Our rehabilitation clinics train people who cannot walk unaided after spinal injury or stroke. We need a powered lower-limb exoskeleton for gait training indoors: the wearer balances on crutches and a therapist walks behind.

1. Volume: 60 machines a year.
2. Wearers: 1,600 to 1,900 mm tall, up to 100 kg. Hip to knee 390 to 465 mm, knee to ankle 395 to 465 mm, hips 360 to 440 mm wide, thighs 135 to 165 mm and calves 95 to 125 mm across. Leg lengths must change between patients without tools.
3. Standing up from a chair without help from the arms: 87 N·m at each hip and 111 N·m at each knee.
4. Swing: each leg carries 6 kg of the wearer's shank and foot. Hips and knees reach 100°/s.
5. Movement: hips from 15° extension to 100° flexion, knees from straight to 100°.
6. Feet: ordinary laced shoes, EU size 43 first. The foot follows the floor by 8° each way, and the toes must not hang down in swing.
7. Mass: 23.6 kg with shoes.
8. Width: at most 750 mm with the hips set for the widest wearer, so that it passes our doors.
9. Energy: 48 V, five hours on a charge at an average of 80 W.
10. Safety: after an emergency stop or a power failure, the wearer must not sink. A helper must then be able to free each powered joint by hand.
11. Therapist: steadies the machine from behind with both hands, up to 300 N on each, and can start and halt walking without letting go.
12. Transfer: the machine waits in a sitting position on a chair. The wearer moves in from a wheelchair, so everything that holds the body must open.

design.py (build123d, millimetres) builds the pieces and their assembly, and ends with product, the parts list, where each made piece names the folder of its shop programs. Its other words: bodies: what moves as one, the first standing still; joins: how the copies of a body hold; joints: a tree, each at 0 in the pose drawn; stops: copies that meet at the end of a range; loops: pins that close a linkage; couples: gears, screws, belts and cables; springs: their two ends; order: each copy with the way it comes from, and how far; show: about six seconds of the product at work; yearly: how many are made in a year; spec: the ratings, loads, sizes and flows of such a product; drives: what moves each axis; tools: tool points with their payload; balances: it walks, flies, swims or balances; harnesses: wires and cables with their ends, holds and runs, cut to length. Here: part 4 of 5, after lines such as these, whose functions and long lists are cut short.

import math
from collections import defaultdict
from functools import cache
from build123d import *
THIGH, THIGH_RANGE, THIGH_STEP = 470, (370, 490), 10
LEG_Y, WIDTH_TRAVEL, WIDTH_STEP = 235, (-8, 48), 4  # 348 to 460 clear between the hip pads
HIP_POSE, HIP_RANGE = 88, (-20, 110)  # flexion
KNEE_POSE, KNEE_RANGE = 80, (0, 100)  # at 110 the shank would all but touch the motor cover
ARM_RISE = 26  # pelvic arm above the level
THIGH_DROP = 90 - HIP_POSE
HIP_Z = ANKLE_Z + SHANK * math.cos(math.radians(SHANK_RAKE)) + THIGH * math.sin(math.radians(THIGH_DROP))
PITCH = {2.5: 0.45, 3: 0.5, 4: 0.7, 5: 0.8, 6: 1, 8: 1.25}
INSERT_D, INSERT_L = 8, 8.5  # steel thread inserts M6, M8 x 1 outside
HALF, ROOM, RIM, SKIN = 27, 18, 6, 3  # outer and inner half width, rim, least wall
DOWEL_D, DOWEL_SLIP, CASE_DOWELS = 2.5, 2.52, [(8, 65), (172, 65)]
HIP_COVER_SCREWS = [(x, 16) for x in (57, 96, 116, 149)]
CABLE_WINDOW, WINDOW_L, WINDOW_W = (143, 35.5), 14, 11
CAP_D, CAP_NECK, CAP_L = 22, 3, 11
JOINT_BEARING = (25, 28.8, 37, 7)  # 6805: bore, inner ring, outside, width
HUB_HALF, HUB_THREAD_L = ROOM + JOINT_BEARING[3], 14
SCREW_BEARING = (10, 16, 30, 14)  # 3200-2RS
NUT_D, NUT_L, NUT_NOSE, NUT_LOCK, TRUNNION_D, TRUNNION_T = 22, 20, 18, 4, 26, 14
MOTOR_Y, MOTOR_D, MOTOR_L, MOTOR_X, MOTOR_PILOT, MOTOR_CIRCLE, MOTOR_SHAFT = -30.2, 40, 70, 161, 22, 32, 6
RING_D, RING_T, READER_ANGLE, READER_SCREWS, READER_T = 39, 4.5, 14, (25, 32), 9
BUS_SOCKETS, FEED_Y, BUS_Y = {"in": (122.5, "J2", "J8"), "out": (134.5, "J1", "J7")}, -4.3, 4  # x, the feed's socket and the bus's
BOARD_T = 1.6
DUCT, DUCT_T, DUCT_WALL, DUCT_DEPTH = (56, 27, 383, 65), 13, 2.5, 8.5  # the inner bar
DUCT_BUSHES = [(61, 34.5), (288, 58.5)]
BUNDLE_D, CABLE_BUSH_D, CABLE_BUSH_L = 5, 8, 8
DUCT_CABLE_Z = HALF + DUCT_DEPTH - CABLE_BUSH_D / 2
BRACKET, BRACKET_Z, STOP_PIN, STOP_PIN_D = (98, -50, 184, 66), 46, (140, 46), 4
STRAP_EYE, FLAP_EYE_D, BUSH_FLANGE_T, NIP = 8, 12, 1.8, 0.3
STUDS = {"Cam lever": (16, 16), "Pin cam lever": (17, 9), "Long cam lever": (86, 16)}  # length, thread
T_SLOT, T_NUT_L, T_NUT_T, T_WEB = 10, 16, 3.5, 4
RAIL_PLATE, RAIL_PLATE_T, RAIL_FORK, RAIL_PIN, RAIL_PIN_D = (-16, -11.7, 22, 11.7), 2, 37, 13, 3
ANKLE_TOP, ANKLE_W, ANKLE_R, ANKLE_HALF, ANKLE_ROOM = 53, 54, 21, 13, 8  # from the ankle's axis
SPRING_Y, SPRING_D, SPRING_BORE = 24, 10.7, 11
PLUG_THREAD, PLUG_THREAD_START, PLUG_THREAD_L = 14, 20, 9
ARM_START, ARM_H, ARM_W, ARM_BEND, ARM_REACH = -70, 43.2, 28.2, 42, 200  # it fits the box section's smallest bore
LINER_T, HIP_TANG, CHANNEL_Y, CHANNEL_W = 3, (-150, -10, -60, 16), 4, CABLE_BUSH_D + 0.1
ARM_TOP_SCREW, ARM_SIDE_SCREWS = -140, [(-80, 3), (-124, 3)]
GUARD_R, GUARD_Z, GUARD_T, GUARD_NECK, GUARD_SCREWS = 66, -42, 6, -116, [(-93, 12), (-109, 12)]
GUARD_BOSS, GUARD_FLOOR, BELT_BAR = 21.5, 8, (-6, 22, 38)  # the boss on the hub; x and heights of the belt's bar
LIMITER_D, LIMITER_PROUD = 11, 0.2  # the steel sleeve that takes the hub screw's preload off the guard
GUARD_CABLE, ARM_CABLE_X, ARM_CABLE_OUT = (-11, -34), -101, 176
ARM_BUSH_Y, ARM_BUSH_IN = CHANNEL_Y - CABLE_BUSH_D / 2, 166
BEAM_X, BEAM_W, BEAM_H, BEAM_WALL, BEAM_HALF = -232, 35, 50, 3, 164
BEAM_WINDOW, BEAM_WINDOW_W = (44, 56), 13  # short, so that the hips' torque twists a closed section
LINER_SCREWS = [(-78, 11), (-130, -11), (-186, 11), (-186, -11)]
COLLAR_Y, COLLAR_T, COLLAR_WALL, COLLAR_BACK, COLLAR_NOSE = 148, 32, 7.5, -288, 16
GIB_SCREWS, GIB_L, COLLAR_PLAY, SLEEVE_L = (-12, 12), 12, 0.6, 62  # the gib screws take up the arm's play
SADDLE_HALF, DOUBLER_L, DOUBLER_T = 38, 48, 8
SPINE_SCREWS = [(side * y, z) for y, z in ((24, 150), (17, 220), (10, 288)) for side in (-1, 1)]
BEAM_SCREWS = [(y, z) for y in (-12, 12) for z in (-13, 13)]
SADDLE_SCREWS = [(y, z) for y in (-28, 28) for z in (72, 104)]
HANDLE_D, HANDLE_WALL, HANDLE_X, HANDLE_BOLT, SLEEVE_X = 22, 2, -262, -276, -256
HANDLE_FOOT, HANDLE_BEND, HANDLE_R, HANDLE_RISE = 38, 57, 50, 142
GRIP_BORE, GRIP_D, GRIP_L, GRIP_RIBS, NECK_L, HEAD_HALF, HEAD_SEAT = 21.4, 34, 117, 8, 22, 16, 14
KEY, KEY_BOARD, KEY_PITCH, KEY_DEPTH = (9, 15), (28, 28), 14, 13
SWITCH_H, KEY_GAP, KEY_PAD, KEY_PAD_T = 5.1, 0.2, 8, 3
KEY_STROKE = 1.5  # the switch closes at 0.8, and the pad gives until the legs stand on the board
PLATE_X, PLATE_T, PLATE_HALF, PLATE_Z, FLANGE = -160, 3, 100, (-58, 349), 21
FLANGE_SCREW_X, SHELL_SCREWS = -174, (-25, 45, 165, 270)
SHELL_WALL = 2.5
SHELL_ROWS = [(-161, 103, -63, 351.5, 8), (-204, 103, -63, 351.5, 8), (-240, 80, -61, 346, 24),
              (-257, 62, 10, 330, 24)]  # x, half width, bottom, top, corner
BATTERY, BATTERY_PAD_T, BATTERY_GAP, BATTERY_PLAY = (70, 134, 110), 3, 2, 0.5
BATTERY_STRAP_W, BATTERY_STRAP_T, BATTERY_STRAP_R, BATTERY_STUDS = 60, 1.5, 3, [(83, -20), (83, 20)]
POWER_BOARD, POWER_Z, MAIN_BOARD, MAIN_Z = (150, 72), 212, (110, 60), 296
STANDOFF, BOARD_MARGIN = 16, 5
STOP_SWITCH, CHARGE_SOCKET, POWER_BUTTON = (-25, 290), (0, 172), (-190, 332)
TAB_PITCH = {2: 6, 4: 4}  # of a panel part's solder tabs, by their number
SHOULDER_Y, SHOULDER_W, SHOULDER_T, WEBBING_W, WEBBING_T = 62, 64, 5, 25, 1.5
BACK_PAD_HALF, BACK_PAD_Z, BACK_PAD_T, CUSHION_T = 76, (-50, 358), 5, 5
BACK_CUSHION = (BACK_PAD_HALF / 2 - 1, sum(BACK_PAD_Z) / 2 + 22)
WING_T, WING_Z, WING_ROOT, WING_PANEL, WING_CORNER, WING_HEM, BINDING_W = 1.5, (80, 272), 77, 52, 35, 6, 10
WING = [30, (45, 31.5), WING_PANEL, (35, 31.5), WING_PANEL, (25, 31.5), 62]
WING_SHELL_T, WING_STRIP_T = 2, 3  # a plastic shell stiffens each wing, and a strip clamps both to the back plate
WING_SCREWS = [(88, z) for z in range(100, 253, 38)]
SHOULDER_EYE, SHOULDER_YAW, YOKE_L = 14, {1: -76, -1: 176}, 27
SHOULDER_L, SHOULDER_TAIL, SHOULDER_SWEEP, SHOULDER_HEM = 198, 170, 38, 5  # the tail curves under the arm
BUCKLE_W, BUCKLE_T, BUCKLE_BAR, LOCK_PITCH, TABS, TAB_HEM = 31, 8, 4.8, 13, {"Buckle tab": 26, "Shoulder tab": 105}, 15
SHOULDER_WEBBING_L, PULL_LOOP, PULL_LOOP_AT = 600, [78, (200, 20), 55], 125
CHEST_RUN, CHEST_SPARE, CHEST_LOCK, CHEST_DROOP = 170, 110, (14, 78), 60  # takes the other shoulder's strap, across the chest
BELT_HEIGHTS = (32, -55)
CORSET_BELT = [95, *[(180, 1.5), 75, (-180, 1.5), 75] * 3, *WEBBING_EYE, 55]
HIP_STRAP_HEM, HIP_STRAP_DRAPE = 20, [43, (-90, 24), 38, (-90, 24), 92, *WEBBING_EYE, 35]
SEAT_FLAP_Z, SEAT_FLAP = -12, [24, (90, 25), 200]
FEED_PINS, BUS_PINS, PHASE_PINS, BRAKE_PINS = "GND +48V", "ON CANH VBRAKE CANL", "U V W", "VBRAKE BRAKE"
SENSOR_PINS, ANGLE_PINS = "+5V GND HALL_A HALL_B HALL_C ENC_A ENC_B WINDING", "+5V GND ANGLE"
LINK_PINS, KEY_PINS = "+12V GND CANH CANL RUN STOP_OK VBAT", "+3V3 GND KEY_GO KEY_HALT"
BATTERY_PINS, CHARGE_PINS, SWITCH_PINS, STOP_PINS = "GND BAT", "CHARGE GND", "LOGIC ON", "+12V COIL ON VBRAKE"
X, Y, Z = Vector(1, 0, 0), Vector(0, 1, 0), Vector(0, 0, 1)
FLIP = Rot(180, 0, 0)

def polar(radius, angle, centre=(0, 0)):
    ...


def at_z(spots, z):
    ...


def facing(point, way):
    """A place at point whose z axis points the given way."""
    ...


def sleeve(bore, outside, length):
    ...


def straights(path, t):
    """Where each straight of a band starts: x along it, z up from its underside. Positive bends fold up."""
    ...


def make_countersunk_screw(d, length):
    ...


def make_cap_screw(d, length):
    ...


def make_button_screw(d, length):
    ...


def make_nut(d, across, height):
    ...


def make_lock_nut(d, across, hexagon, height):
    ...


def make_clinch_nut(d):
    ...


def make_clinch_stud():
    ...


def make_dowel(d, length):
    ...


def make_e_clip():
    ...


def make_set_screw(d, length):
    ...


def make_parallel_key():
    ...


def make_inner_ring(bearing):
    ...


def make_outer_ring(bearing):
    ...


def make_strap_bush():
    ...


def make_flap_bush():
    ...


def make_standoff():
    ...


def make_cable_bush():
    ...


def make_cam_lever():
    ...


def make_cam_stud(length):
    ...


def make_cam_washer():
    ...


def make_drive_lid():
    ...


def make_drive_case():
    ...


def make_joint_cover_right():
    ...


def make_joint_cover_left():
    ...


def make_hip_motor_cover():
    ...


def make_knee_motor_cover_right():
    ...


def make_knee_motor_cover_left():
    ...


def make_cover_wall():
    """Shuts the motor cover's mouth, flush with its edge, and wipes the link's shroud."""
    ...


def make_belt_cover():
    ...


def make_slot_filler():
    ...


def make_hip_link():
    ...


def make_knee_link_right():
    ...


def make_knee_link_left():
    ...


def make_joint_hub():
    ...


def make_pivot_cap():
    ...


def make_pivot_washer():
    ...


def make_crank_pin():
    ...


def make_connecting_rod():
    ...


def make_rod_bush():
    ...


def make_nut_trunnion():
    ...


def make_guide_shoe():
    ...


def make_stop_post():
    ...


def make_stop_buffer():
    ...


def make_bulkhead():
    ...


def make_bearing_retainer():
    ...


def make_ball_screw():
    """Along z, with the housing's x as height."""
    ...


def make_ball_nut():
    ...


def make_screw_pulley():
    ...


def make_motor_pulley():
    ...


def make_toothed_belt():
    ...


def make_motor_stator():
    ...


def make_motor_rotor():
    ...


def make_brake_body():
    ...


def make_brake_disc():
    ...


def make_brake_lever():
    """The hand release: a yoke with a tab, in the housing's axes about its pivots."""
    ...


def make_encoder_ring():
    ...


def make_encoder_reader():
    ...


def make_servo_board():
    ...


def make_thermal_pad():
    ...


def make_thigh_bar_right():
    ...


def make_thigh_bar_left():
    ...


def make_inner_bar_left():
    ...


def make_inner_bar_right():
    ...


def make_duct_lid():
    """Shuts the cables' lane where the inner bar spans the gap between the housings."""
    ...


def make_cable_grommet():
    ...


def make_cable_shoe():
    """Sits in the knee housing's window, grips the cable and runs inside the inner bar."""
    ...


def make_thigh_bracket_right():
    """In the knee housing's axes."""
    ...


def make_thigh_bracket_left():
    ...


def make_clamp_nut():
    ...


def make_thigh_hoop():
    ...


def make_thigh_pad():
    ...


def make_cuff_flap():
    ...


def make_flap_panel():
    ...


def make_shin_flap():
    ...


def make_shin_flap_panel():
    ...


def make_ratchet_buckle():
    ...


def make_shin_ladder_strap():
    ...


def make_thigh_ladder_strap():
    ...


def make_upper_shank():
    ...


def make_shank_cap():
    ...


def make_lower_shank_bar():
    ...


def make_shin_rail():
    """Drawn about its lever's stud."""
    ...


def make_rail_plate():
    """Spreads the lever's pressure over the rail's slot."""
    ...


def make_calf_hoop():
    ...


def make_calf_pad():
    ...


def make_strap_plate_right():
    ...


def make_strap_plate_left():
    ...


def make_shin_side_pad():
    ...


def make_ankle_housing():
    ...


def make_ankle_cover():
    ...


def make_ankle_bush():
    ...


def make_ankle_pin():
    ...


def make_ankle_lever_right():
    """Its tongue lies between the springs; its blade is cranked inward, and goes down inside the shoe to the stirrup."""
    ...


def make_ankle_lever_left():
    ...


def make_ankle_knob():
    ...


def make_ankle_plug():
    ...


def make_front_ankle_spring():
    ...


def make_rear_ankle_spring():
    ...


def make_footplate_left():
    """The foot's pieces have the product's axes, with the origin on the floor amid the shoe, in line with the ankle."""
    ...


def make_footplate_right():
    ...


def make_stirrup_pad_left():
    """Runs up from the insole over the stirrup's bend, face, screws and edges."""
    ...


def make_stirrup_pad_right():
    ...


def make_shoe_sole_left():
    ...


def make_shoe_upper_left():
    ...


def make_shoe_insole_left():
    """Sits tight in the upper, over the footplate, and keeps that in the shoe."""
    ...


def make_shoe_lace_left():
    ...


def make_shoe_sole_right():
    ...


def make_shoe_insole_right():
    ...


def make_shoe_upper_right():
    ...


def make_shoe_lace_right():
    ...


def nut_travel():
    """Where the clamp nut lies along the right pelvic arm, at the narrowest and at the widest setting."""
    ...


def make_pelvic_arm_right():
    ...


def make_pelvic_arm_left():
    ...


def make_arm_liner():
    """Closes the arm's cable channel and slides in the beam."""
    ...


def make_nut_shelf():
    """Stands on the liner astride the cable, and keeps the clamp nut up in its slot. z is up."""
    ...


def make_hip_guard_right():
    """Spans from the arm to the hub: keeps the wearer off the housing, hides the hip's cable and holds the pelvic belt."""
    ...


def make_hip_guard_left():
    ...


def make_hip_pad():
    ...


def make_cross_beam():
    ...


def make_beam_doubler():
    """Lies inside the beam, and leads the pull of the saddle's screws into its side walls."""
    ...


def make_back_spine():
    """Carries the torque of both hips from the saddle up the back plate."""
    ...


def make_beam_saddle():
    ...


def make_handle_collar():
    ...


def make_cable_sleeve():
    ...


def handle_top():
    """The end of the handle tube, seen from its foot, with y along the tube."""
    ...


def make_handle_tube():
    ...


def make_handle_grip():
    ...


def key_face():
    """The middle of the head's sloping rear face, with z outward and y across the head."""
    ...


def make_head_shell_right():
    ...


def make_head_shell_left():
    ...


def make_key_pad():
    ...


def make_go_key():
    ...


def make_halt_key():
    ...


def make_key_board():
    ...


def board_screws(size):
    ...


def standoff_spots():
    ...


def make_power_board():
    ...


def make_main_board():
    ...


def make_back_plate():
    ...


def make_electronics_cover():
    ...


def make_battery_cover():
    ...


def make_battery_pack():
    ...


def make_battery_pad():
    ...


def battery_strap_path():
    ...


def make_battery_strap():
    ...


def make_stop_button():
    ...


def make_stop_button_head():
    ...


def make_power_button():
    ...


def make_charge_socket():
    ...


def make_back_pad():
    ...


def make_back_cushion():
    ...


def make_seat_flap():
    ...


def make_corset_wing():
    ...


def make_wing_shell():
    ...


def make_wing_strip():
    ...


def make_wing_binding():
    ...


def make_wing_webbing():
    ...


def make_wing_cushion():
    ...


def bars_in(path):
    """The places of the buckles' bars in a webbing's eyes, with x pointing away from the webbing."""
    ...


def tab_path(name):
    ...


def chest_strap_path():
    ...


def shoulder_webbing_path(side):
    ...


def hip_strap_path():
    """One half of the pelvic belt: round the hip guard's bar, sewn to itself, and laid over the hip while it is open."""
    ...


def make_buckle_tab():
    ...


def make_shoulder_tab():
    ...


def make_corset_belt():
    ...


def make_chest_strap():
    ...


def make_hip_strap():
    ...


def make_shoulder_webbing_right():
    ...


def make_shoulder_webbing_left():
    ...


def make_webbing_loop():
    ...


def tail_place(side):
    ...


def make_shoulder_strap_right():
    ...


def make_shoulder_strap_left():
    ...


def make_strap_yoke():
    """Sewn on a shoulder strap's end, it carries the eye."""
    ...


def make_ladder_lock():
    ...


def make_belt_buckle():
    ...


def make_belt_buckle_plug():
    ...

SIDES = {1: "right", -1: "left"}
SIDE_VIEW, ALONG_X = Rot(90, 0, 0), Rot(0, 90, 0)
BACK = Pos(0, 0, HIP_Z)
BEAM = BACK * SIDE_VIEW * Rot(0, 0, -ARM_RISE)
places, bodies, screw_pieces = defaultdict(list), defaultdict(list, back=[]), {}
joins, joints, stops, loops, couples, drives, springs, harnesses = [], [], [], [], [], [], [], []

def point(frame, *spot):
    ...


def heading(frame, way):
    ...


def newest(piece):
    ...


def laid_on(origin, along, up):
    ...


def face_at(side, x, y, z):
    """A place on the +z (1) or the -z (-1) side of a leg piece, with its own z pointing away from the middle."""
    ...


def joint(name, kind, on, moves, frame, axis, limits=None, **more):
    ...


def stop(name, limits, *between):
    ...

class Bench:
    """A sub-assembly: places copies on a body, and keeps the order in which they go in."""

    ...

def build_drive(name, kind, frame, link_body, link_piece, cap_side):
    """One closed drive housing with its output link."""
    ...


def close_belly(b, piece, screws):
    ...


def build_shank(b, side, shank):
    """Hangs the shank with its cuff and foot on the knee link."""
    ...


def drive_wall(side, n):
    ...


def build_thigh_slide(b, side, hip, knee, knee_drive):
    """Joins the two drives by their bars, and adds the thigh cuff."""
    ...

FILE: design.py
def build_pelvic_arm(b, side):
    hand = SIDES[side]
    b.body, b.frame = f"{hand} pelvic arm", BEAM * Pos(0, 0, side * LEG_Y)
    arm = b.put(f"Pelvic arm {hand}", way=Y)
    b.screws("Countersunk", 6, 16, [(ARM_TOP_SCREW, ARM_H / 2, 0)], Y)
    b.screws("Countersunk", 6, 20, at_z(ARM_SIDE_SCREWS, -side * ARM_W / 2), -side * Z)
    b.lay("Clamp nut", laid_on((BEAM_X, ARM_H / 2 - T_WEB, side * (COLLAR_Y - LEG_Y)), Z, -Y), 40, body="back")
    b.put("Nut shelf", laid_on((BEAM_X, LINER_T - ARM_H / 2, side * sum(nut_travel()) / 2), Z, Y), -Y)
    b.put("Cable bush", Pos(BEAM_X, ARM_BUSH_Y, -side * ARM_BUSH_IN - CABLE_BUSH_L / 2), -Y, join=(arm, "glue"))
    b.put("Arm liner", Location() if side > 0 else Pos(0, LINER_T - ARM_H) * FLIP, -Y)
    b.screws("Button", 3, 8, [(x, -ARM_H / 2, side * z) for x, z in LINER_SCREWS], -Y)
    shield = Bench(f"{hand} hip guard", b.body, b.frame)
    guard = shield.put(f"Hip guard {hand}")
    shield.put("Compression limiter", face_at(-side, 0, 0, HUB_HALF), side * Z, 15, join=(guard, "press"))
    b.fit(shield, -side * Z)
    b.screws("Cap", 4, 16, at_z(GUARD_SCREWS, -side * (ARM_W / 2 + 10.5)), -side * Z)
    b.screws("Button", 8, 20, [(0, 0, -side * (HUB_HALF + GUARD_FLOOR))], -side * Z)
    level = Rot(0, 0, ARM_RISE)
    b.lay("Hip pad", level * laid_on((0, 0, side * (GUARD_Z - GUARD_T)), -side * X, -side * Z), join=(guard, "glue"))
    strap = level * laid_on((BELT_BAR[0], BELT_BAR[2] + HIP_STRAP_HEM, side * (GUARD_Z - GUARD_T - WEBBING_T)), -Y, side * Z)
    buckle = b.lay("Belt buckle" if side > 0 else "Belt buckle plug", strap * bars_in(hip_strap_path())[0])
    joins.append([b.thread("Hip strap", strap, buckle), guard, "tie"])

def hip_frame(side):
    return Pos(0, -side * LEG_Y, HIP_Z) * SIDE_VIEW * Rot(0, 0, -THIGH_DROP)


def knee_frame(side):
    return hip_frame(side) * Pos(THIGH, 0) * Rot(0, 180, 0)


def build_leg(side):
    hand, hip, knee = SIDES[side], hip_frame(side), knee_frame(side)
    b = build_drive(f"{hand} hip", "hip", hip, f"{hand} pelvic arm", "Hip link", -side)
    build_thigh_slide(b, side, hip, knee, build_drive(f"{hand} knee", "knee", knee, f"{hand} shank", f"Knee link {hand}", -side))
    sole = build_shank(b, side, hip * Pos(THIGH, 0) * Rot(0, 0, 90 - KNEE_POSE))
    build_pelvic_arm(b, side)
    b.body, b.frame = f"{hand} hip housing", hip
    close_belly(b, "Hip motor cover", HIP_COVER_SCREWS)
    joint(f"{hand} hip", "hinge", f"{hand} pelvic arm", f"{hand} hip housing", hip, Z, [a - HIP_POSE for a in HIP_RANGE])
    joint(f"{hand} knee", "hinge", f"{hand} knee housing", f"{hand} shank", knee, Z, [a - KNEE_POSE for a in KNEE_RANGE])
    b.body, b.frame = f"{hand} foot", sole
    b.put(f"Shoe sole {hand}", way=-Z)  # the shoe is pulled on whole, and its insole laid back in
    b.put(f"Shoe insole {hand}", way=side * Y, travel=100)
    b.put(f"Shoe upper {hand}", in_place="opened")
    b.put(f"Shoe lace {hand}", in_place="tied")
    return b


def build_handle(b, side):
    b.frame = BEAM * Pos(0, 0, side * COLLAR_Y)
    collar = b.lay("Handle collar", face_at(side, 0, 0, 0), 50)
    b.lay("Cable sleeve", face_at(-side, SLEEVE_X, 0, 9), 10, join=(collar, "glue"))
    tube = b.put("Handle tube", Pos(HANDLE_X, 0), -X, join=(collar, "glue"))  # bedded in epoxy, and bolted
    b.screws("Button", 5, 40, [(HANDLE_BOLT, COLLAR_NOSE, 0)], Y, patch=False)
    b.lay("Lock nut M5", facing((HANDLE_BOLT, -COLLAR_NOSE, 0), -Y))
    b.frame *= Pos(HANDLE_X, 0) * handle_top()
    b.put("Handle grip", facing((0, -NECK_L, 0), -Y), Y, 150, join=(tube, "press"))
    b.put("Head shell left", way=-Z)
    keys = Bench(f"{SIDES[side]} keys", "back", b.frame * key_face())
    board = keys.put("Key board", Pos(0, 0, -KEY_DEPTH))
    for x, word in ((-KEY_PITCH / 2, "halt"), (KEY_PITCH / 2, "go")):
        name = f"{SIDES[side]} {word} key"
        cap = Bench(name, name, keys.frame * Pos(x, 0))
        key = cap.put(f"{word.capitalize()} key")
        cap.put("Key pad", Pos(0, 0, BOARD_T - KEY_DEPTH + SWITCH_H + KEY_GAP), -Z, 12, join=(key, "glue"))
        keys.fit(cap, Z, 20)
        # The switch on the board pushes the key back
        joint(name, "slide", "back", name, keys.frame * Pos(x, 0), -Z, (0, KEY_STROKE), holds_by="hand")
        stop(name, [0], key, newest("Head shell left"))
        stop(name, [KEY_STROKE], key, board)
    b.fit(keys, Z)
    b.put("Head shell right", way=Z)
    b.screws("Button", 4, 35, [(0, -NECK_L / 2, side * HEAD_SEAT)], side * Z, patch=False)
    b.lay("Lock nut M4", face_at(-side, 0, -NECK_L / 2, HEAD_SEAT))


def board_place(z):
    return laid_on((PLATE_X - STANDOFF, 0, z), -Y, -X)


PANEL_PARTS = {"Emergency stop button": laid_on((SHELL_ROWS[-1][0], *STOP_SWITCH), Y, -X),
               "Charge socket": laid_on((SHELL_ROWS[-1][0], *CHARGE_SOCKET), Y, -X),
               "Power button": laid_on((POWER_BUTTON[0], -SHELL_ROWS[0][1], POWER_BUTTON[1]), X, -Y)}


def build_backpack(b):
    b.frame, inside = BACK, PLATE_X - PLATE_T
    plate = Bench("back plate", "back", BACK)
    sheet = plate.put("Back plate")
    for spot in standoff_spots():
        plate.put("Board standoff", facing(spot, -X), X, 20, join=(sheet, "press"))
    for side in SIDES:
        top = facing((FLANGE_SCREW_X, side * SHOULDER_Y, PLATE_Z[1] - PLATE_T), -Z)
        for at in (top, *(facing((inside, side * y, z), -X) for y, z in WING_SCREWS)):
            plate.lay("Clinch nut M5", at, join=(sheet, "press"))
        for z in SHELL_SCREWS:
            plate.lay("Clinch nut M4", facing((FLANGE_SCREW_X, side * (PLATE_HALF - PLATE_T), z), -side * Y), join=(sheet, "press"))
        for y, z in BATTERY_STUDS:
            plate.put("Clinch stud", facing((PLATE_X, side * y, z), -X), X, 15, join=(sheet, "press"))
    plate.put("Back spine", way=-X)
    plate.screws("Countersunk", 4, 10, [(PLATE_X, y, z) for y, z in SPINE_SCREWS], X)
    for piece, size, z in (("Power board", POWER_BOARD, POWER_Z), ("Main board", MAIN_BOARD, MAIN_Z)):
        plate.lay(piece, board_place(z))
        plate.screws("Button", 3, 8, at_z(board_screws(size), BOARD_T), Z, board_place(z))
    b.fit(plate, X)
    b.screws("Button", 6, 20, [(PLATE_X, y, z) for y, z in SADDLE_SCREWS], X)
    b.lay("Battery pad", laid_on((inside, 0, 0), Y, -X), 100, join=(sheet, "glue"))
    b.put("Battery pack", Pos(inside - BATTERY_GAP - BATTERY[0] / 2, 0, 0), -X, 100)
    reach = straights(battery_strap_path(), BATTERY_STRAP_T)[-1].position.X + battery_strap_path()[-1]
    b.lay("Battery strap", laid_on((inside, -reach / 2, 0), Y, -X), 100)
    for y, z in BATTERY_STUDS:
        for side in SIDES:
            b.lay("Lock nut M4", facing((inside - BATTERY_STRAP_T, side * y, z), -X))


def close_backpack(b):
    b.frame = BACK
    cover = Bench("electronics cover", "back", BACK)
    cover.put("Electronics cover")
    for piece, at in PANEL_PARTS.items():
        cover.lay(piece, at, 50)
        if piece == "Emergency stop button":
            cover.also("Emergency stop head", at)
        cover.put("Panel nut", at * Pos(0, 0, -SHELL_WALL - 3), -Plane(at).z_dir, 35)
    across = Vector(heading(BEAM, Y))
    b.fit(cover, path=[list(28 * across), heading(BEAM, -130 * X)])
    b.put("Battery cover", path=[list(-28 * across), list(-130 * X)])
    for side in SIDES:
        b.screws("Button", 4, 10, [(FLANGE_SCREW_X, side * SHELL_ROWS[0][1], z) for z in SHELL_SCREWS], side * Y)


def sew_on(b, name, base, at, piece, path, buckle):
    """A webbing with one half of a buckle in its eye, sewn to the base."""
    strap = Bench(name, b.body, b.frame * at)
    joins.append([strap.thread(piece, Location(), strap.put(buckle, bars_in(path)[0])), base, "sew"])
    b.fit(strap, Plane(at).z_dir, 12)


def sew_on_adjuster(b, name, base, at, tab, piece, path, buckle):
    """A tab with a ladder lock, and a webbing through the lock that ends in one half of a buckle."""
    strap, anchor = Bench(name, b.body, b.frame), at * bars_in(tab_path(tab))[0]
    end, turn = bars_in(path)
    place = anchor * Pos(LOCK_PITCH, 0) * Rot(0, 0, 180) * turn.inverse()
    lock = strap.put("Ladder lock", anchor)
    joins.append([strap.thread(tab, at, lock), base, "sew"])
    strap.thread(piece, place, lock, strap.lay(buckle, place * end))
    b.fit(strap, Plane(at).z_dir, 12)
    return place


def build_wing(side):
    hand, root = SIDES[side], laid_on((PLATE_X, -side * WING_ROOT, sum(WING_Z) / 2), -side * Y, X)
    panels = straights(WING, WING_T)[1:]
    w = Bench(f"{hand} corset wing", "back", BACK * root)
    wing = w.put("Corset wing")
    shell = w.put("Wing shell", way=Plane(panels[0]).z_dir, join=(wing, "sew"))
    for panel in panels:
        w.lay("Wing cushion", panel * Pos(WING_PANEL / 2, 0, WING_T + WING_SHELL_T), 8, join=(shell, "sew"))
    for edge in (-1, 1):
        at = Pos(WING[0] - 4, edge * (WING_Z[1] - WING_Z[0] - BINDING_W) / 2, -WEBBING_T)
        w.put("Wing binding", at, edge * Y, 20, join=(wing, "sew"))
    middle = panels[1] * Pos(WING_PANEL - WEBBING_W / 2 - 1, 0) * FLIP
    upright = w.lay("Wing webbing", middle, join=(wing, "sew"))
    for k, up in enumerate(BELT_HEIGHTS, 1):  # the left wing's belts plug into the right wing's sockets, which lie flipped back
        at = middle * Pos(0, side * up, WEBBING_T) * Rot(0, 0, 90 + 90 * side) * Pos(-WEBBING_W / 2, 0)
        half = ("Buckle tab", tab_path("Buckle tab"), "Belt buckle") if side > 0 else ("Corset belt", CORSET_BELT, "Belt buckle plug")
        sew_on(w, f"{hand} belt end {k}", upright, at, *half)
    at = panels[2] * Pos(CHEST_LOCK[0], -side * CHEST_LOCK[1]) * Rot(0, 0, side * CHEST_DROOP) * FLIP
    sew_on_adjuster(w, f"{hand} chest strap", wing, at, "Buckle tab", "Chest strap", chest_strap_path(), "Belt buckle")
    return w


def build_shoulder_strap(b, side):
    hand, eye, path = SIDES[side], Pos(FLANGE_SCREW_X, -side * SHOULDER_Y, SHELL_ROWS[0][3]), shoulder_webbing_path(side)
    at = eye * Rot(0, 0, SHOULDER_YAW[side]) * Pos(-SHOULDER_EYE, 0, -NIP)
    strap = b.lay(f"Shoulder strap {hand}", at)
    b.lay("Strap yoke", at * Pos(0, 0, SHOULDER_T), 8, join=(strap, "sew"))
    b.swivel("Flap bush", eye, 20)
    tab = at * tail_place(side) * Pos(SHOULDER_TAIL + 7 - TABS["Shoulder tab"], -side * 14, SHOULDER_T) * Rot(0, 0, -side * 9)
    place = sew_on_adjuster(b, f"{hand} shoulder webbing", strap, tab, "Shoulder tab", f"Shoulder webbing {hand}", path, "Belt buckle plug")
    spare = place * straights(path, WEBBING_T)[-1] * Pos(path[-1] - PULL_LOOP_AT, 0) * FLIP
    b.lay("Webbing loop", spare * Rot(0, 0, -side * 48), 8, join=(f"Shoulder webbing {hand}-1", "sew"))


def build_corset(b):
    padding, front = Bench("back padding", b.body, b.frame), PLATE_X + BACK_PAD_T  # sewn on the bench, and glued on whole
    pad = padding.put("Back pad", laid_on((PLATE_X, 0, 0), Y, X), join=("Back plate-1", "glue"))
    padding.lay("Seat flap", laid_on((front, 0, SEAT_FLAP_Z), -Z, X), join=(pad, "sew"))
    for side in SIDES:
        at = laid_on((front + CUSHION_T * (side < 0), side * BACK_CUSHION[0], BACK_CUSHION[1]), side * Y, side * X)
        padding.put("Back cushion", at, X, 20, join=(pad, "sew"))
    b.fit(padding, X)
    for side in SIDES:
        wing = build_wing(side)
        b.fit(wing, Z, 300)
        b.lay("Wing strip", BACK.inverse() * wing.frame)
        b.screws("Button", 5, 14, [(PLATE_X + WING_T + WING_SHELL_T + WING_STRIP_T, -side * y, z) for y, z in WING_SCREWS], X)
        build_shoulder_strap(b, side)


def build_exoskeleton():
    b = Bench("exoskeleton", "back", BEAM)
    b.put("Cross beam")
    b.put("Beam saddle", BEAM.inverse() * BACK, X)
    b.put("Beam doubler", way=Z, travel=200)
    b.screws("Cap", 6, 20, [(BEAM_X + BEAM_W / 2 - BEAM_WALL - DOUBLER_T, y, z) for y, z in BEAM_SCREWS], -X)
    for side in SIDES:
        build_handle(b, side)
    build_backpack(b)
    for side, hand in SIDES.items():
        b.frame = BEAM
        b.fit(build_leg(side), side * Z, 120)
        head = Pos(BEAM_X, BEAM_H / 2 + COLLAR_WALL, side * COLLAR_Y)
        b.screws("Cap", 6, 20, [head.position], Y)
        for y in GIB_SCREWS:
            b.lay("Gib screw", facing((BEAM_X + ARM_W / 2 + GIB_L, y, side * COLLAR_Y), X), 14)
        pair = [newest("Clamp nut"), f"Pelvic arm {hand}-1"]
        joint(f"{hand} pelvic width", "slide", "back", f"{hand} pelvic arm", BEAM * head, side * Z, WIDTH_TRAVEL, holds_by=pair)
        stop(f"{hand} pelvic width", WIDTH_TRAVEL, *pair)
    close_backpack(b)
    build_corset(b)
    return b.steps


order = build_exoskeleton()


# ---------------------------------------------------------------- Wiring
# Rails
#   BAT    48 V from the battery pack; 20 A fuse for the drives on the power board; charged through a 4 A fuse and a diode.
#          A live charger holds the relays open, and the controller reads it as a stop.
#   +48V   drives, hip and then knee: each leg has a 10 A fuse and a relay, whose coil runs through the stop button.
#          The relays close only after a resistor has charged the leg's capacitors. A leg draws 8.3 A in mid-rise; its
#          XT30 plugs bear 15 A (30 A peak) and its wires 16 A, so that the fuse is the weakest link.
#   ON     48 V for the logic: a 2 A fuse of its own and the power button. Each servo board makes 12, 5 and 3.3 V from it.
#   VBRAKE ON through the stop button's second contact. It feeds the four brakes, and a driven motor cannot feed it.
#   +12V   0.5 A from the power board, for the relays and the main board, which makes 3.3 V for itself and the keys.
# Each servo board drives its motor at J3 (3.6 A, 10 A peak) and its brake at J6 (0.1 A), and reads the motor's
# sensors at J4 and the joint encoder at J5. The stop button drops +48V and VBRAKE: hips and knees lock whatever the
# controllers do, until a helper presses the lever under a drive.

COLOURS = "red black white yellow green blue orange violet".split()
FEED_WIRES = [("AWG18 silicone black", 10), ("AWG18 silicone red", 10)]
BUS_WIRES = [("AWG26 silicone orange", 0.1), ("yellow", 0.05), ("AWG26 silicone blue", 0.2), ("green", 0.05)]
CAN_PAIR = {"kind": "2x0.13 twisted pair, 120 ohm, flex PTFE", "d": 1.8}
THREADED = {"fitted_in_place": True}  # the housing goes on after the wires are drawn in
LEADS = {"motor": 36, "motor sensors": 55, "joint encoder": 24, "brake": 34}  # free lengths


def like(size, amps):
    return [(f"{size} silicone {colour}", amps) for colour in COLOURS]


def socket(board, ref, **more):
    return {"board": board, "ref": ref, **more}


def lead(copy, frame, at, out, row, by="lead", **more):
    return {"on": copy, "by": by, "at": point(frame, *at), "out": heading(frame, out), "row": heading(frame, row), **more}


def grip(copy, frame, at, along, **more):
    return {"by": copy, "at": point(frame, *at), "along": heading(frame, along), **more}


def dab(copy, frame, at, along, **more):
    return grip("glue", frame, at, along, on=copy, **more)


def via(frame, *spots):
    return [point(frame, *spot) for spot in spots]


def holds_on(way):
    """The holds along a way of free lengths, points and holds, and the way with their names in their places."""
    holds = {f"hold {k}": item for k, item in enumerate(way) if isinstance(item, dict)}
    return holds, [f"hold {k}" if isinstance(item, dict) else item for k, item in enumerate(way)]


def pin_to_pin(a, b, nets, wires):
    """Wires from pin to like pin; the CAN lines among them are one twisted pair."""
    pins = list(enumerate(zip(nets.split(), wires), 1))
    pair = [[net, str(pin), str(pin), wire.split()[-1], amps] for pin, (net, (wire, amps)) in pins if "CAN" in net]
    return {"wires": [[net, f"{a}.{pin}", f"{b}.{pin}", *wire] for pin, (net, wire) in pins if "CAN" not in net],
            **({"cables": [{**CAN_PAIR, "from": a, "to": b, "cores": pair}]} if pair else {})}


def harness(name, after, start, way, end, nets, wires, **run):
    holds, way = holds_on(way)
    harnesses.append({"name": name, "after": after, "ends": {"a": start, "b": end}, "holds": holds,
                      "runs": [{"via": ["a", *way, "b"], **run}], **pin_to_pin("a", "b", nets, wires)})


def leg_bus(name, after, start, trunk, end, feed_nets=FEED_PINS, sleeved=False):
    """A trunk from hold to hold. At start and end it forks to the feed's plug and the bus's, each given with its way to the trunk."""
    holds, trunk = holds_on(trunk)
    tied = trunk.index(list(holds)[1]) if sleeved else 0  # a first stretch that slides in a window has a sleeve, and no ties
    forks = dict(zip(("feed a", "bus a", "feed b", "bus b"), (*start, *end)))
    feed, bus = pin_to_pin("feed a", "feed b", feed_nets, FEED_WIRES), pin_to_pin("bus a", "bus b", BUS_PINS, BUS_WIRES)
    harnesses.append({
        "name": name, "after": after, "ends": {key: plug for key, (plug, _) in forks.items()}, "holds": holds,
        "runs": [*([{"via": trunk[:tied + 1], "cover": "sleeve"}] if sleeved else []), {"via": trunk[tied:], "cover": "ties"},
                 *({"via": [key, *way, trunk[0 if key.endswith("a") else -1]]} for key, (_, way) in forks.items())],
        "wires": feed["wires"] + bus["wires"], "cables": bus["cables"]})


def wire_drive(name, n, frame):
    board, motor = f"Servo board-{n}", f"Motor stator with encoder-{n}"
    reader = frame * Rot(0, 0, READER_ANGLE)
    (y, z), out = polar(MOTOR_D / 2, 30, (MOTOR_Y, 0)), Vector(0, *polar(1, 30))
    leads = [("motor", lead(motor, frame, (110, y, z), out, X), [(108, -5, 14), (102, -2, 11)], "J3", PHASE_PINS, like("AWG20", 3.6)),
             ("motor sensors", lead(motor, frame, (97, y, z), out, X), [(92, -3, 15), (80, 5, 11), (71, 5, 2)], "J4", SENSOR_PINS,
              like("AWG28", 0.05)),
             ("joint encoder", lead(f"Encoder reader-{n}", reader, (READER_SCREWS[1] + 4, 0, READER_T / 2 - ROOM), X, Y),
              [(44, 6.5, -12.5)], "J5", ANGLE_PINS, like("AWG28", 0.05)),  # under the link's shroud
             ("brake", lead(f"Brake-{n}", frame, (86, y, z), out, X), [(82, -5, 10), (77, -3, 3)], "J6", BRAKE_PINS, like("AWG26", 0.1))]
    for kind, end, spots, ref, nets, wires in leads:
        harness(f"{name} {kind}", f"@{name} train", end, [LEADS[kind], *via(frame, *spots)], socket(board, ref), nets, wires)


def to_window(frame, inner, n, port, window_x):
    """The fork from a pair of bus sockets to the cable window in the housing's inner wall, and the dab of silicone there,
    which keeps the wires off the ball nut."""
    (socket_x, *refs), wall = BUS_SOCKETS[port], drive_wall(inner, n)
    half_way, length = (socket_x + window_x) / 2, (34 if inner > 0 else 51) + round((window_x - socket_x) / 2.4)
    over = [(half_way, 15, 13)] if inner > 0 else [(half_way, 12, 6), (window_x - 1, 15, -8)]
    ways = [length + 5, *via(frame, (socket_x, 1, 13), *over)], [length - 4, *via(frame, (socket_x, 7, 8), *over)]
    return ([(socket(f"Servo board-{n}", ref, keyed="like sockets carry the same nets"), way) for ref, way in zip(refs, ways)],
            dab(wall, frame, (window_x, 27, inner * (ROOM - BUNDLE_D / 2)), Y, after=wall))


def wire_leg(side):
    hand, hip, knee, n = SIDES[side], hip_frame(side), knee_frame(side), 2 - side
    arm, z, bush = BEAM * Pos(0, 0, side * LEG_Y), -side * DUCT_CABLE_Z, [f"Cable bush-{k + 3 * (side < 0)}" for k in (1, 2, 3)]
    wire_drive(f"{hand} hip", n, hip)
    wire_drive(f"{hand} knee", n + 1, knee)
    duct, guard, y = f"@{hand} inner bar", f"Hip guard {hand}-1", CABLE_WINDOW[1]
    (hip_out, hip_dab), (knee_in, knee_dab) = to_window(hip, -side, n, "out", 146), to_window(knee, side, n + 1, "in", 143)
    leg_bus(f"{hand} thigh bus", f"@{hand} knee drive", hip_out,
            [hip_dab, 172, *via(hip, (146, y, -side * 20), (147, y, z), (184, 38, z), (214, 56, z), (260, 58.5, z)),
             grip(bush[1], hip, (*DUCT_BUSHES[1], z), X, after=duct),
             109, *via(hip, (352, 58.5, z), (363, 55, z), (367, 47, z), (363, 39, z), (352, y, z)),  # a rolling loop
             grip(f"Cable shoe-{(n + 1) // 2}", knee, (130, y, side * (HALF + DUCT_DEPTH / 2)), X),
             34, *via(knee, (141, y, side * 27), (143, 35, side * 19)), knee_dab], knee_in)
    round_the_bend = [(BEAM_X, -12, 50 - ARM_BUSH_IN), (BEAM_X, -12, -ARM_BEND), (-218, -12, -12)]
    into_the_guard = [(-150, -14, 0), (-120, -14, 0), (-104, -14, -6), (ARM_CABLE_X, -14, -20), (-93, -12, -33)]
    over_the_boss = [(-48, 8), (-33, -9), (-21, -4), (-15, 14), (0, 27), (34, 34)]  # near the hip's axis; the slack hangs behind it
    hip_in, hip_dab = to_window(hip, -side, n, "in", 140)
    source = [(socket("Power board-1", f"J{ref + (side < 0)}", after=f"@{hand} hip drive", keyed="each reaches only its own side"),
               [length, *via(BACK, (-216, -side * 46, height))]) for ref, length, height in ((2, 44, 190), (8, 41, 182))]
    leg_bus(f"{hand} hip bus", f"@{hand} knee drive", source,
            [{"at": point(BACK, -224, -side * 46, 168), "along": heading(BACK, -Z)}, 112, *via(BACK, (-199, -side * 36, 150)),
             *via(BEAM, (BEAM_X, BEAM_H / 2, side * sum(BEAM_WINDOW) / 2)),
             grip(bush[2], arm, (BEAM_X, ARM_BUSH_Y, -side * ARM_BUSH_IN), side * Z, after=bush[2]),
             213, *via(arm, *((x, y, side * z) for x, y, z in round_the_bend)),
             dab(f"Pelvic arm {hand}-1", arm, (-172, -12, side * (CHANNEL_W - BUNDLE_D) / 2), X, after=f"Pelvic arm {hand}-1"),
             125, *via(arm, *((x, y, side * z) for x, y, z in into_the_guard)),
             grip(guard, arm, (ARM_START - 5.5, GUARD_CABLE[0], side * GUARD_CABLE[1]), X, after=f"@{hand} hip guard"),
             171, *via(hip, *at_z(over_the_boss, z)),
             grip(bush[0], hip, (*DUCT_BUSHES[0], z), X, after=duct),
             100, *via(hip, (128, y, z), (138, y + 1, z), (140, y, -side * 20)), hip_dab],
            hip_in, FEED_PINS.replace("+48V", f"+48V_{hand.upper()}>+48V"), sleeved=True)


def wire_handle(side):
    hand, collar, n = SIDES[side], BEAM * Pos(0, 0, side * COLLAR_Y), (3 - side) // 2
    top, bend = collar * Pos(HANDLE_X, 0) * handle_top(), HANDLE_X - HANDLE_FOOT
    harness(f"{hand} handle keys", f"Key board-{n}", socket(f"Key board-{n}", "J1", **THREADED),
            [545, *via(top, (0, 12, 0), (0, -HANDLE_RISE, 0)),
             *via(collar, (bend, 0, 0), (SLEEVE_X - 8, 0, 0), (SLEEVE_X, 0, -side * 8), (SLEEVE_X, 0, -side * (SLEEVE_L + 14))),
             *via(BACK, (-228, -side * 66, 135), (-205, -side * 80, 200), (-170, -side * 72, 256)),
             grip("tape", BACK, (PLATE_X - PLATE_T - 1.5, -side * 68, 272), Z, on="Back plate-1", after="@back plate"),
             76, *via(BACK, (-179, -side * 64, 292), (-197, -side * 53, 288))],
            socket("Main board-1", f"J{n + 1}", after="@back plate", keyed="each reaches only its own side"),
            " ".join(f"{net}>{net.replace('KEY', hand.upper())}" if "KEY" in net else net for net in KEY_PINS.split()), like("AWG28", 0.01),
            cover="sleeve")


def wire_backpack():
    power, last = "Power board-1", "@left hip drive"
    harness("board link", "Main board-1", socket(power, "J7"), [55, *via(BACK, (-204, 25, 257))], socket("Main board-1", "J1"),
            LINK_PINS, like("AWG26", 0.2))
    harness("battery", last, lead("Battery pack-1", BACK, (-174, 48, BATTERY[2] / 2), Z, Y),
            [80, dab("Back plate-1", BACK, (PLATE_X - PLATE_T - 3, 46, 130), Z),
             116, *via(BACK, (-188, 32, 156), (-218, 23, 168), (-216, 22, 184))], socket(power, "J1"),
            BATTERY_PINS, like("AWG14", 17)[1::-1])
    for piece, depth, ref, nets, wires, spots in (
            ("Emergency stop button", 33, "J5", STOP_PINS, like("AWG24", 0.7), [(-207, -15, 288), (-216, 0, 262), (-209, -20, 240)]),
            ("Power button", 29, "J4", SWITCH_PINS, like("AWG24", 1), [(-196, -58, 328), (-226, -58, 295), (-216, -55, 248)]),
            ("Charge socket", 16, "J6", CHARGE_PINS, like("AWG20", 3),
             [(-228, 0, 180), (-232, -6, 215), (-216, -18, 212), (-210, -14, 188)])):
        tabs = lead(f"{piece}-1", BACK * PANEL_PARTS[piece], (0, 0, -depth), -Z, X, "solder", pitch=TAB_PITCH[len(nets.split())])
        harness(piece.lower(), last, tabs, [150, *via(BACK, *spots)], socket(power, ref), nets, wires, cover="twisted")


for leg in SIDES:
    wire_leg(leg)
    wire_handle(leg)
wire_backpack()


def copies(name, piece):
    return [place * piece for place in places[name]]


if __name__ == "__main__":
    assembly = Compound(children=[
        *copies("Cross beam", make_cross_beam()),  # Cross beam
        *copies("Beam saddle", make_beam_saddle()),  # Beam saddle
        *copies("Beam doubler", make_beam_doubler()),  # Beam doubler
        *copies("Handle collar", make_handle_collar()),  # Handle collar
        *copies("Gib screw", make_set_screw(6, GIB_L)),  # Gib screw
        *copies("Cable sleeve", make_cable_sleeve()),  # Cable sleeve
        *copies("Handle tube", make_handle_tube()),  # Handle tube
        *copies("Lock nut M5", make_lock_nut(5, 8, 4.7, 6.2)),  # Lock nut M5
        *copies("Handle grip", make_handle_grip()),  # Handle grip
        *copies("Head shell left", make_head_shell_left()),  # Head shell left
        *copies("Key board", make_key_board()),  # Key board
        *copies("Halt key", make_halt_key()),  # Halt key
        *copies("Go key", make_go_key()),  # Go key
        *copies("Key pad", make_key_pad()),  # Key pad
        *copies("Head shell right", make_head_shell_right()),  # Head shell right
        *copies("Lock nut M4", make_lock_nut(4, 7, 3.2, 5)),  # Lock nut M4
        *copies("Back plate", make_back_plate()),  # Back plate
        *copies("Board standoff", make_standoff()),  # Board standoff
        *copies("Clinch nut M5", make_clinch_nut(5)),  # Clinch nut M5
        *copies("Clinch nut M4", make_clinch_nut(4)),  # Clinch nut M4
        *copies("Clinch stud", make_clinch_stud()),  # Clinch stud
        *copies("Back spine", make_back_spine()),  # Back spine
        *copies("Power board", make_power_board()),  # Power board
        *copies("Main board", make_main_board()),  # Main board
        *copies("Battery pad", make_battery_pad()),  # Battery pad
        *copies("Battery pack", make_battery_pack()),  # Battery pack
        *copies("Battery strap", make_battery_strap()),  # Battery strap
        *copies("Drive case", make_drive_case()),  # Drive case
        *copies("Drive lid", make_drive_lid()),  # Drive lid
        *copies("Thread insert", sleeve(6, INSERT_D, INSERT_L)),  # Thread insert
        *copies("Joint bearing outer ring", make_outer_ring(JOINT_BEARING)),  # Joint bearing outer ring
        *copies("Joint bearing inner ring", make_inner_ring(JOINT_BEARING)),  # Joint bearing inner ring
        *copies("Joint cover left", make_joint_cover_left()),  # Joint cover left
        *copies("Joint cover right", make_joint_cover_right()),  # Joint cover right
        *copies("Case dowel", make_dowel(DOWEL_D, 10)),  # Case dowel
        *copies("Thermal pad", make_thermal_pad()),  # Thermal pad
        *copies("Servo board", make_servo_board()),  # Servo board
        *copies("Encoder reader", make_encoder_reader()),  # Encoder reader
        *copies("Stop post", make_stop_post()),  # Stop post
        *copies("Stop buffer", make_stop_buffer()),  # Stop buffer
        *copies("Hip link", make_hip_link()),  # Hip link
        *copies("Joint hub", make_joint_hub()),  # Joint hub
        *copies("Encoder ring", make_encoder_ring()),  # Encoder ring
        *copies("Crank pin", make_crank_pin()),  # Crank pin
        *copies("Bulkhead", make_bulkhead()),  # Bulkhead
        *copies("Screw bearing outer ring", make_outer_ring(SCREW_BEARING)),  # Screw bearing outer ring
        *copies("Screw bearing inner ring", make_inner_ring(SCREW_BEARING)),  # Screw bearing inner ring
        *copies("Bearing retainer", make_bearing_retainer()),  # Bearing retainer
        *copies("Ball screw", make_ball_screw()),  # Ball screw
        *copies("Ball nut", make_ball_nut()),  # Ball nut
        *copies("Nut trunnion", make_nut_trunnion()),  # Nut trunnion
        *copies("Nut set screw", make_set_screw(NUT_LOCK, NUT_LOCK)),  # Nut set screw
        *copies("Motor stator with encoder", make_motor_stator()),  # Motor stator with encoder
        *copies("Motor rotor", make_motor_rotor()),  # Motor rotor
        *copies("Screw pulley", make_screw_pulley()),  # Screw pulley
        *copies("Pulley lock nut", make_lock_nut(8, 13, 4, 5.5)),  # Pulley lock nut
        *copies("Motor pulley", make_motor_pulley()),  # Motor pulley
        *copies("Toothed belt", make_toothed_belt()),  # Toothed belt
        *copies("Connecting rod", make_connecting_rod()),  # Connecting rod
        *copies("Rod bush", make_rod_bush()),  # Rod bush
        *copies("E-clip", make_e_clip()),  # E-clip
        *copies("Guide shoe", make_guide_shoe()),  # Guide shoe
        *copies("Pivot cap", make_pivot_cap()),  # Pivot cap
        *copies("Pivot washer", make_pivot_washer()),  # Pivot washer
        *copies("Belt cover", make_belt_cover()),  # Belt cover
        *copies("Knee link right", make_knee_link_right()),  # Knee link right
        *copies("Brake", make_brake_body()),  # Brake
        *copies("Brake disc", make_brake_disc()),  # Brake disc
        *copies("Brake lever", make_brake_lever()),  # Brake lever
        *copies("Slot filler", make_slot_filler()),  # Slot filler
        *copies("Cover wall", make_cover_wall()),  # Cover wall
        *copies("Parallel key", make_parallel_key()),  # Parallel key
        *copies("Cable shoe", make_cable_shoe()),  # Cable shoe
        *copies("Cable grommet", make_cable_grommet()),  # Cable grommet
        *copies("Thigh bar right", make_thigh_bar_right()),  # Thigh bar right
        *copies("Inner bar right", make_inner_bar_right()),  # Inner bar right
        *copies("Duct lid", make_duct_lid()),  # Duct lid
        *copies("Cable bush", make_cable_bush()),  # Cable bush
        *copies("Knee motor cover right", make_knee_motor_cover_right()),  # Knee motor cover right
        *copies("Knee motor cover left", make_knee_motor_cover_left()),  # Knee motor cover left
        *copies("Cam lever stud", make_cam_stud(STUDS["Cam lever"][0])),  # Cam lever stud
        *copies("Cam lever", make_cam_lever()),  # Cam lever
        *copies("Cam lever washer", make_cam_washer()),  # Cam lever washer
        *copies("Pin cam lever stud", make_cam_stud(STUDS["Pin cam lever"][0])),  # Pin cam lever stud
        *copies("Pin cam lever", make_cam_lever()),  # Pin cam lever
        *copies("Pin cam lever washer", make_cam_washer()),  # Pin cam lever washer
        *copies("Thigh bracket right", make_thigh_bracket_right()),  # Thigh bracket right
        *copies("Slide stop pin", make_dowel(STOP_PIN_D, 8)),  # Slide stop pin
        *copies("Thigh ladder strap", make_thigh_ladder_strap()),  # Thigh ladder strap
        *copies("Strap bush", make_strap_bush()),  # Strap bush
        *copies("Thigh hoop", make_thigh_hoop()),  # Thigh hoop
        *copies("Thigh pad", make_thigh_pad()),  # Thigh pad
        *copies("Cuff flap", make_cuff_flap()),  # Cuff flap
        *copies("Flap panel", make_flap_panel()),  # Flap panel
        *copies("Shin flap", make_shin_flap()),  # Shin flap
        *copies("Shin flap panel", make_shin_flap_panel()),  # Shin flap panel
        *copies("Ratchet buckle", make_ratchet_buckle()),  # Ratchet buckle
        *copies("Flap bush", make_flap_bush()),  # Flap bush
        *copies("Clamp nut", make_clamp_nut()),  # Clamp nut
        *copies("Long cam lever stud", make_cam_stud(STUDS["Long cam lever"][0])),  # Long cam lever stud
        *copies("Long cam lever", make_cam_lever()),  # Long cam lever
        *copies("Long cam lever washer", make_cam_washer()),  # Long cam lever washer
        *copies("Upper shank", make_upper_shank()),  # Upper shank
        *copies("Shank cap", make_shank_cap()),  # Shank cap
        *copies("Ankle lever right", make_ankle_lever_right()),  # Ankle lever right
        *copies("Ankle lever left", make_ankle_lever_left()),  # Ankle lever left
        *copies("Ankle pin", make_ankle_pin()),  # Ankle pin
        *copies("Footplate right", make_footplate_right()),  # Footplate right
        *copies("Ankle housing", make_ankle_housing()),  # Ankle housing
        *copies("Ankle bush", make_ankle_bush()),  # Ankle bush
        *copies("Ankle cover", make_ankle_cover()),  # Ankle cover
        *copies("Lower shank bar", make_lower_shank_bar()),  # Lower shank bar
        *copies("Front ankle spring", make_front_ankle_spring()),  # Front ankle spring
        *copies("Ankle knob", make_ankle_knob()),  # Ankle knob
        *copies("Rear ankle spring", make_rear_ankle_spring()),  # Rear ankle spring
        *copies("Ankle plug", make_ankle_plug()),  # Ankle plug
        *copies("Strap plate right", make_strap_plate_right()),  # Strap plate right
        *copies("Shin side pad", make_shin_side_pad()),  # Shin side pad
        *copies("Shin rail", make_shin_rail()),  # Shin rail
        *copies("Rail plate", make_rail_plate()),  # Rail plate
        *copies("Rail pin", make_dowel(RAIL_PIN_D, 14)),  # Rail pin
        *copies("Calf hoop", make_calf_hoop()),  # Calf hoop
        *copies("Calf pad", make_calf_pad()),  # Calf pad
        *copies("Shin ladder strap", make_shin_ladder_strap()),  # Shin ladder strap
        *copies("Pelvic arm right", make_pelvic_arm_right()),  # Pelvic arm right
        *copies("Arm liner", make_arm_liner()),  # Arm liner
        *copies("Nut shelf", make_nut_shelf()),  # Nut shelf
        *copies("Hip guard right", make_hip_guard_right()),  # Hip guard right

        *copies("Compression limiter", sleeve(8.4, LIMITER_D, GUARD_FLOOR)),  # Compression limiter
        *copies("Hip pad", make_hip_pad()),  # Hip pad
        *copies("Hip strap", make_hip_strap()),  # Hip strap
        *copies("Hip motor cover", make_hip_motor_cover()),  # Hip motor cover
        *copies("Shoe sole right", make_shoe_sole_right()),  # Shoe sole right
        *copies("Shoe insole right", make_shoe_insole_right()),  # Shoe insole right
        *copies("Shoe upper right", make_shoe_upper_right()),  # Shoe upper right
        *copies("Shoe lace right", make_shoe_lace_right()),  # Shoe lace right
        *copies("Knee link left", make_knee_link_left()),  # Knee link left
        *copies("Thigh bar left", make_thigh_bar_left()),  # Thigh bar left
        *copies("Inner bar left", make_inner_bar_left()),  # Inner bar left
        *copies("Thigh bracket left", make_thigh_bracket_left()),  # Thigh bracket left
        *copies("Footplate left", make_footplate_left()),  # Footplate left
        *copies("Stirrup pad right", make_stirrup_pad_right()),  # Stirrup pad right
        *copies("Stirrup pad left", make_stirrup_pad_left()),  # Stirrup pad left
        *copies("Strap plate left", make_strap_plate_left()),  # Strap plate left
        *copies("Pelvic arm left", make_pelvic_arm_left()),  # Pelvic arm left
        *copies("Hip guard left", make_hip_guard_left()),  # Hip guard left
        *copies("Shoe sole left", make_shoe_sole_left()),  # Shoe sole left
        *copies("Shoe insole left", make_shoe_insole_left()),  # Shoe insole left
        *copies("Shoe upper left", make_shoe_upper_left()),  # Shoe upper left
        *copies("Shoe lace left", make_shoe_lace_left()),  # Shoe lace left
        *copies("Electronics cover", make_electronics_cover()),  # Electronics cover
        *copies("Emergency stop button", make_stop_button()),  # Emergency stop button
        *copies("Emergency stop head", make_stop_button_head()),  # Emergency stop head
        *copies("Panel nut", make_nut(16, 19, 3)),  # Panel nut
        *copies("Charge socket", make_charge_socket()),  # Charge socket
        *copies("Power button", make_power_button()),  # Power button
        *copies("Battery cover", make_battery_cover()),  # Battery cover
        *copies("Back pad", make_back_pad()),  # Back pad
        *copies("Seat flap", make_seat_flap()),  # Seat flap
        *copies("Back cushion", make_back_cushion()),  # Back cushion
        *copies("Corset wing", make_corset_wing()),  # Corset wing
        *copies("Wing shell", make_wing_shell()),  # Wing shell
        *copies("Wing strip", make_wing_strip()),  # Wing strip
        *copies("Wing binding", make_wing_binding()),  # Wing binding
        *copies("Wing webbing", make_wing_webbing()),  # Wing webbing
        *copies("Wing cushion", make_wing_cushion()),  # Wing cushion
        *copies("Belt buckle", make_belt_buckle()),  # Belt buckle
        *copies("Belt buckle plug", make_belt_buckle_plug()),  # Belt buckle plug
        *copies("Buckle tab", make_buckle_tab()),  # Buckle tab
        *copies("Chest strap", make_chest_strap()),  # Chest strap
        *copies("Corset belt", make_corset_belt()),  # Corset belt
        *copies("Ladder lock", make_ladder_lock()),  # Ladder lock
        *copies("Shoulder strap right", make_shoulder_strap_right()),  # Shoulder strap right
        *copies("Strap yoke", make_strap_yoke()),  # Strap yoke
        *copies("Shoulder tab", make_shoulder_tab()),  # Shoulder tab
        *copies("Shoulder webbing right", make_shoulder_webbing_right()),  # Shoulder webbing right
        *copies("Shoulder webbing left", make_shoulder_webbing_left()),  # Shoulder webbing left
        *copies("Webbing loop", make_webbing_loop()),  # Webbing loop
        *copies("Shoulder strap left", make_shoulder_strap_left()),  # Shoulder strap left
        *copies("Button screw M3x8", make_button_screw(3, 8)),  # Button screw M3x8
        *copies("Button screw M4x10", make_button_screw(4, 10)),  # Button screw M4x10
        *copies("Button screw M4x35", make_button_screw(4, 35)),  # Button screw M4x35
        *copies("Button screw M5x8", make_button_screw(5, 8)),  # Button screw M5x8
        *copies("Button screw M5x10", make_button_screw(5, 10)),  # Button screw M5x10
        *copies("Button screw M5x14", make_button_screw(5, 14)),  # Button screw M5x14
        *copies("Button screw M5x16", make_button_screw(5, 16)),  # Button screw M5x16
        *copies("Button screw M5x20", make_button_screw(5, 20)),  # Button screw M5x20
        *copies("Button screw M5x40", make_button_screw(5, 40)),  # Button screw M5x40
        *copies("Button screw M6x20", make_button_screw(6, 20)),  # Button screw M6x20
        *copies("Button screw M8x12", make_button_screw(8, 12)),  # Button screw M8x12
        *copies("Button screw M8x20", make_button_screw(8, 20)),  # Button screw M8x20
        *copies("Cap screw M3x10", make_cap_screw(3, 10)),  # Cap screw M3x10
        *copies("Cap screw M3x25", make_cap_screw(3, 25)),  # Cap screw M3x25
        *copies("Cap screw M4x16", make_cap_screw(4, 16)),  # Cap screw M4x16
        *copies("Cap screw M6x20", make_cap_screw(6, 20)),  # Cap screw M6x20
        *copies("Countersunk screw M3x10", make_countersunk_screw(3, 10)),  # Countersunk screw M3x10
        *copies("Countersunk screw M3x10 10.9", make_countersunk_screw(3, 10)),  # Countersunk screw M3x10 10.9
        *copies("Countersunk screw M3x14", make_countersunk_screw(3, 14)),  # Countersunk screw M3x14
        *copies("Countersunk screw M4x10", make_countersunk_screw(4, 10)),  # Countersunk screw M4x10
        *copies("Countersunk screw M4x12", make_countersunk_screw(4, 12)),  # Countersunk screw M4x12
        *copies("Countersunk screw M4x16", make_countersunk_screw(4, 16)),  # Countersunk screw M4x16
        *copies("Countersunk screw M4x25", make_countersunk_screw(4, 25)),  # Countersunk screw M4x25
        *copies("Countersunk screw M5x10", make_countersunk_screw(5, 10)),  # Countersunk screw M5x10
        *copies("Countersunk screw M5x25", make_countersunk_screw(5, 25)),  # Countersunk screw M5x25
        *copies("Countersunk screw M6x16", make_countersunk_screw(6, 16)),  # Countersunk screw M6x16
        *copies("Countersunk screw M6x16 10.9", make_countersunk_screw(6, 16)),  # Countersunk screw M6x16 10.9
        *copies("Countersunk screw M6x20", make_countersunk_screw(6, 20)),  # Countersunk screw M6x20
    ])

ANODISED, PRINTED, CLOTH = "#17181a anodised", "#1b1b1d plastic", "#202024 fabric"
MADE = {
    ("aluminium 7075-T6", ANODISED): [
        "Drive case", "Drive lid", "Joint cover right", "Joint cover left", "Bulkhead", "Hip link", "Knee link right",
        "Knee link left", "Thigh bar right", "Thigh bar left", "Inner bar right", "Inner bar left", "Upper shank", "Shank cap",
        "Lower shank bar", "Ankle housing", "Ankle cover", "Pelvic arm right", "Pelvic arm left", "Beam doubler", "Back spine",
        "Thigh hoop", "Calf hoop", "Shin rail", "Joint hub"],
    ("aluminium 6061-T6", ANODISED): [
        "Pivot washer", "Thigh bracket right", "Thigh bracket left", "Strap plate right", "Strap plate left", "Strap bush",
        "Flap bush", "Cross beam", "Beam saddle", "Handle collar", "Handle tube", "Wing strip", "Rail plate"],
    ("aluminium 5052-H32", ANODISED): [
        "Hip motor cover", "Knee motor cover right", "Knee motor cover left", "Duct lid", "Back plate", "Battery strap"],
    ("alloy steel 42CrMo4", "bright steel"): ["Crank pin", "Nut trunnion", "Ankle pin"],
    ("alloy steel 42CrMo4", "blackened steel"): [
        "Connecting rod", "Stop post", "Clamp nut", "Ankle knob", "Ankle plug", "Ankle lever right", "Ankle lever left",
        "Bearing retainer"],
    ("stainless steel 303", "stainless steel"): ["Pivot cap"],
    ("stainless steel 420", "stainless steel"): ["Footplate right", "Footplate left"],
    ("spring steel", "blackened steel"): ["Front ankle spring", "Rear ankle spring"],
    ("phosphor bronze", "bronze"): ["Ankle bush"],
    ("acetal (POM)", "black plastic"): ["Guide shoe", "Arm liner"],
    ("PVC", "black plastic"): ["Cable sleeve"],
    ("PP", "black plastic"): ["Flap panel", "Shin flap panel", "Wing shell", "Strap yoke"],
    ("PA12", PRINTED): [
        "Belt cover", "Slot filler", "Cable shoe", "Cable grommet", "Hip guard right", "Hip guard left", "Head shell right",
        "Head shell left", "Halt key", "Go key", "Nut shelf", "Electronics cover", "Battery cover", "Cover wall"],
    ("foam", CLOTH): [  # faced with spacer fabric on both sides and bound at the edge
        "Thigh pad", "Calf pad", "Shin side pad", "Hip pad", "Back pad", "Back cushion", "Wing cushion", "Seat flap",
        "Battery pad", "Stirrup pad right", "Stirrup pad left"],
    ("fabric", CLOTH): [  # flaps and shoulder straps are quilted from several layers
        "Cuff flap", "Shin flap", "Corset wing", "Wing binding", "Wing webbing", "Shoulder strap right", "Shoulder strap left",
        "Corset belt", "Hip strap", "Chest strap", "Buckle tab", "Shoulder tab", "Shoulder webbing right", "Shoulder webbing left",
        "Webbing loop"],
    ("silicone", "#7fa0c0 plastic"): ["Thermal pad"],
    ("rubber", "black rubber"): ["Key pad"],
    ("FR4", "green plastic"): ["Servo board", "Power board", "Main board", "Key board"],
}


def thread(male, d, pitch, start, end):
    return {"male": male, "d": d, "pitch": pitch, "from": list(start), "to": list(end)}


def bought(name, material, finish, grams, *threads):
    return {"bought": name, "material": material, "finish": finish, "grams": grams, **({"threads": list(threads)} if threads else {})}


PLUG = [thread(True, PLUG_THREAD, 1, (0, 0, PLUG_THREAD_START), (0, 0, ANKLE_W / 2 - 2))]
THREADS = {
    "Joint hub": [thread(False, 8, PITCH[8], (0, 0, end * HUB_HALF), (0, 0, end * (HUB_HALF - HUB_THREAD_L))) for end in (-1, 1)],
    "Pivot cap": [thread(True, 8, PITCH[8], (0, 0, -CAP_NECK), (0, 0, -CAP_L))],
    "Ankle housing": [thread(False, PLUG_THREAD, 1, (end * ANKLE_W / 2, SPRING_Y, 0), (end * (ANKLE_W / 2 - PLUG_THREAD_L), SPRING_Y, 0))
                      for end in (-1, 1)],
    "Ankle knob": PLUG,
    "Ankle plug": PLUG,
}
MOTOR = "brushless servo motor 40 mm, 48 V, 0.2 N m, 0.55 N m peak, 8000 rpm, with Hall sensors and encoder"
BRAKE = "spring-applied brake 0.5 N m, 48 V, 40 x 20, with hand release lever"
BALL_SCREW = "ball screw and nut 12 x 2, thread 108 long, with wipers, 6.4 kN"
JOINT_ENCODER = "absolute magnetic encoder ring and reader 39, bore 28, 14 bit, PWM output"
THRUST_BEARING = "double row angular contact ball bearing 3200-2RS, 10 x 30 x 14"
PIVOT_BEARING = "full-complement ball bearing 6805-2RS, 25 x 37 x 7, 4.6 kN static"
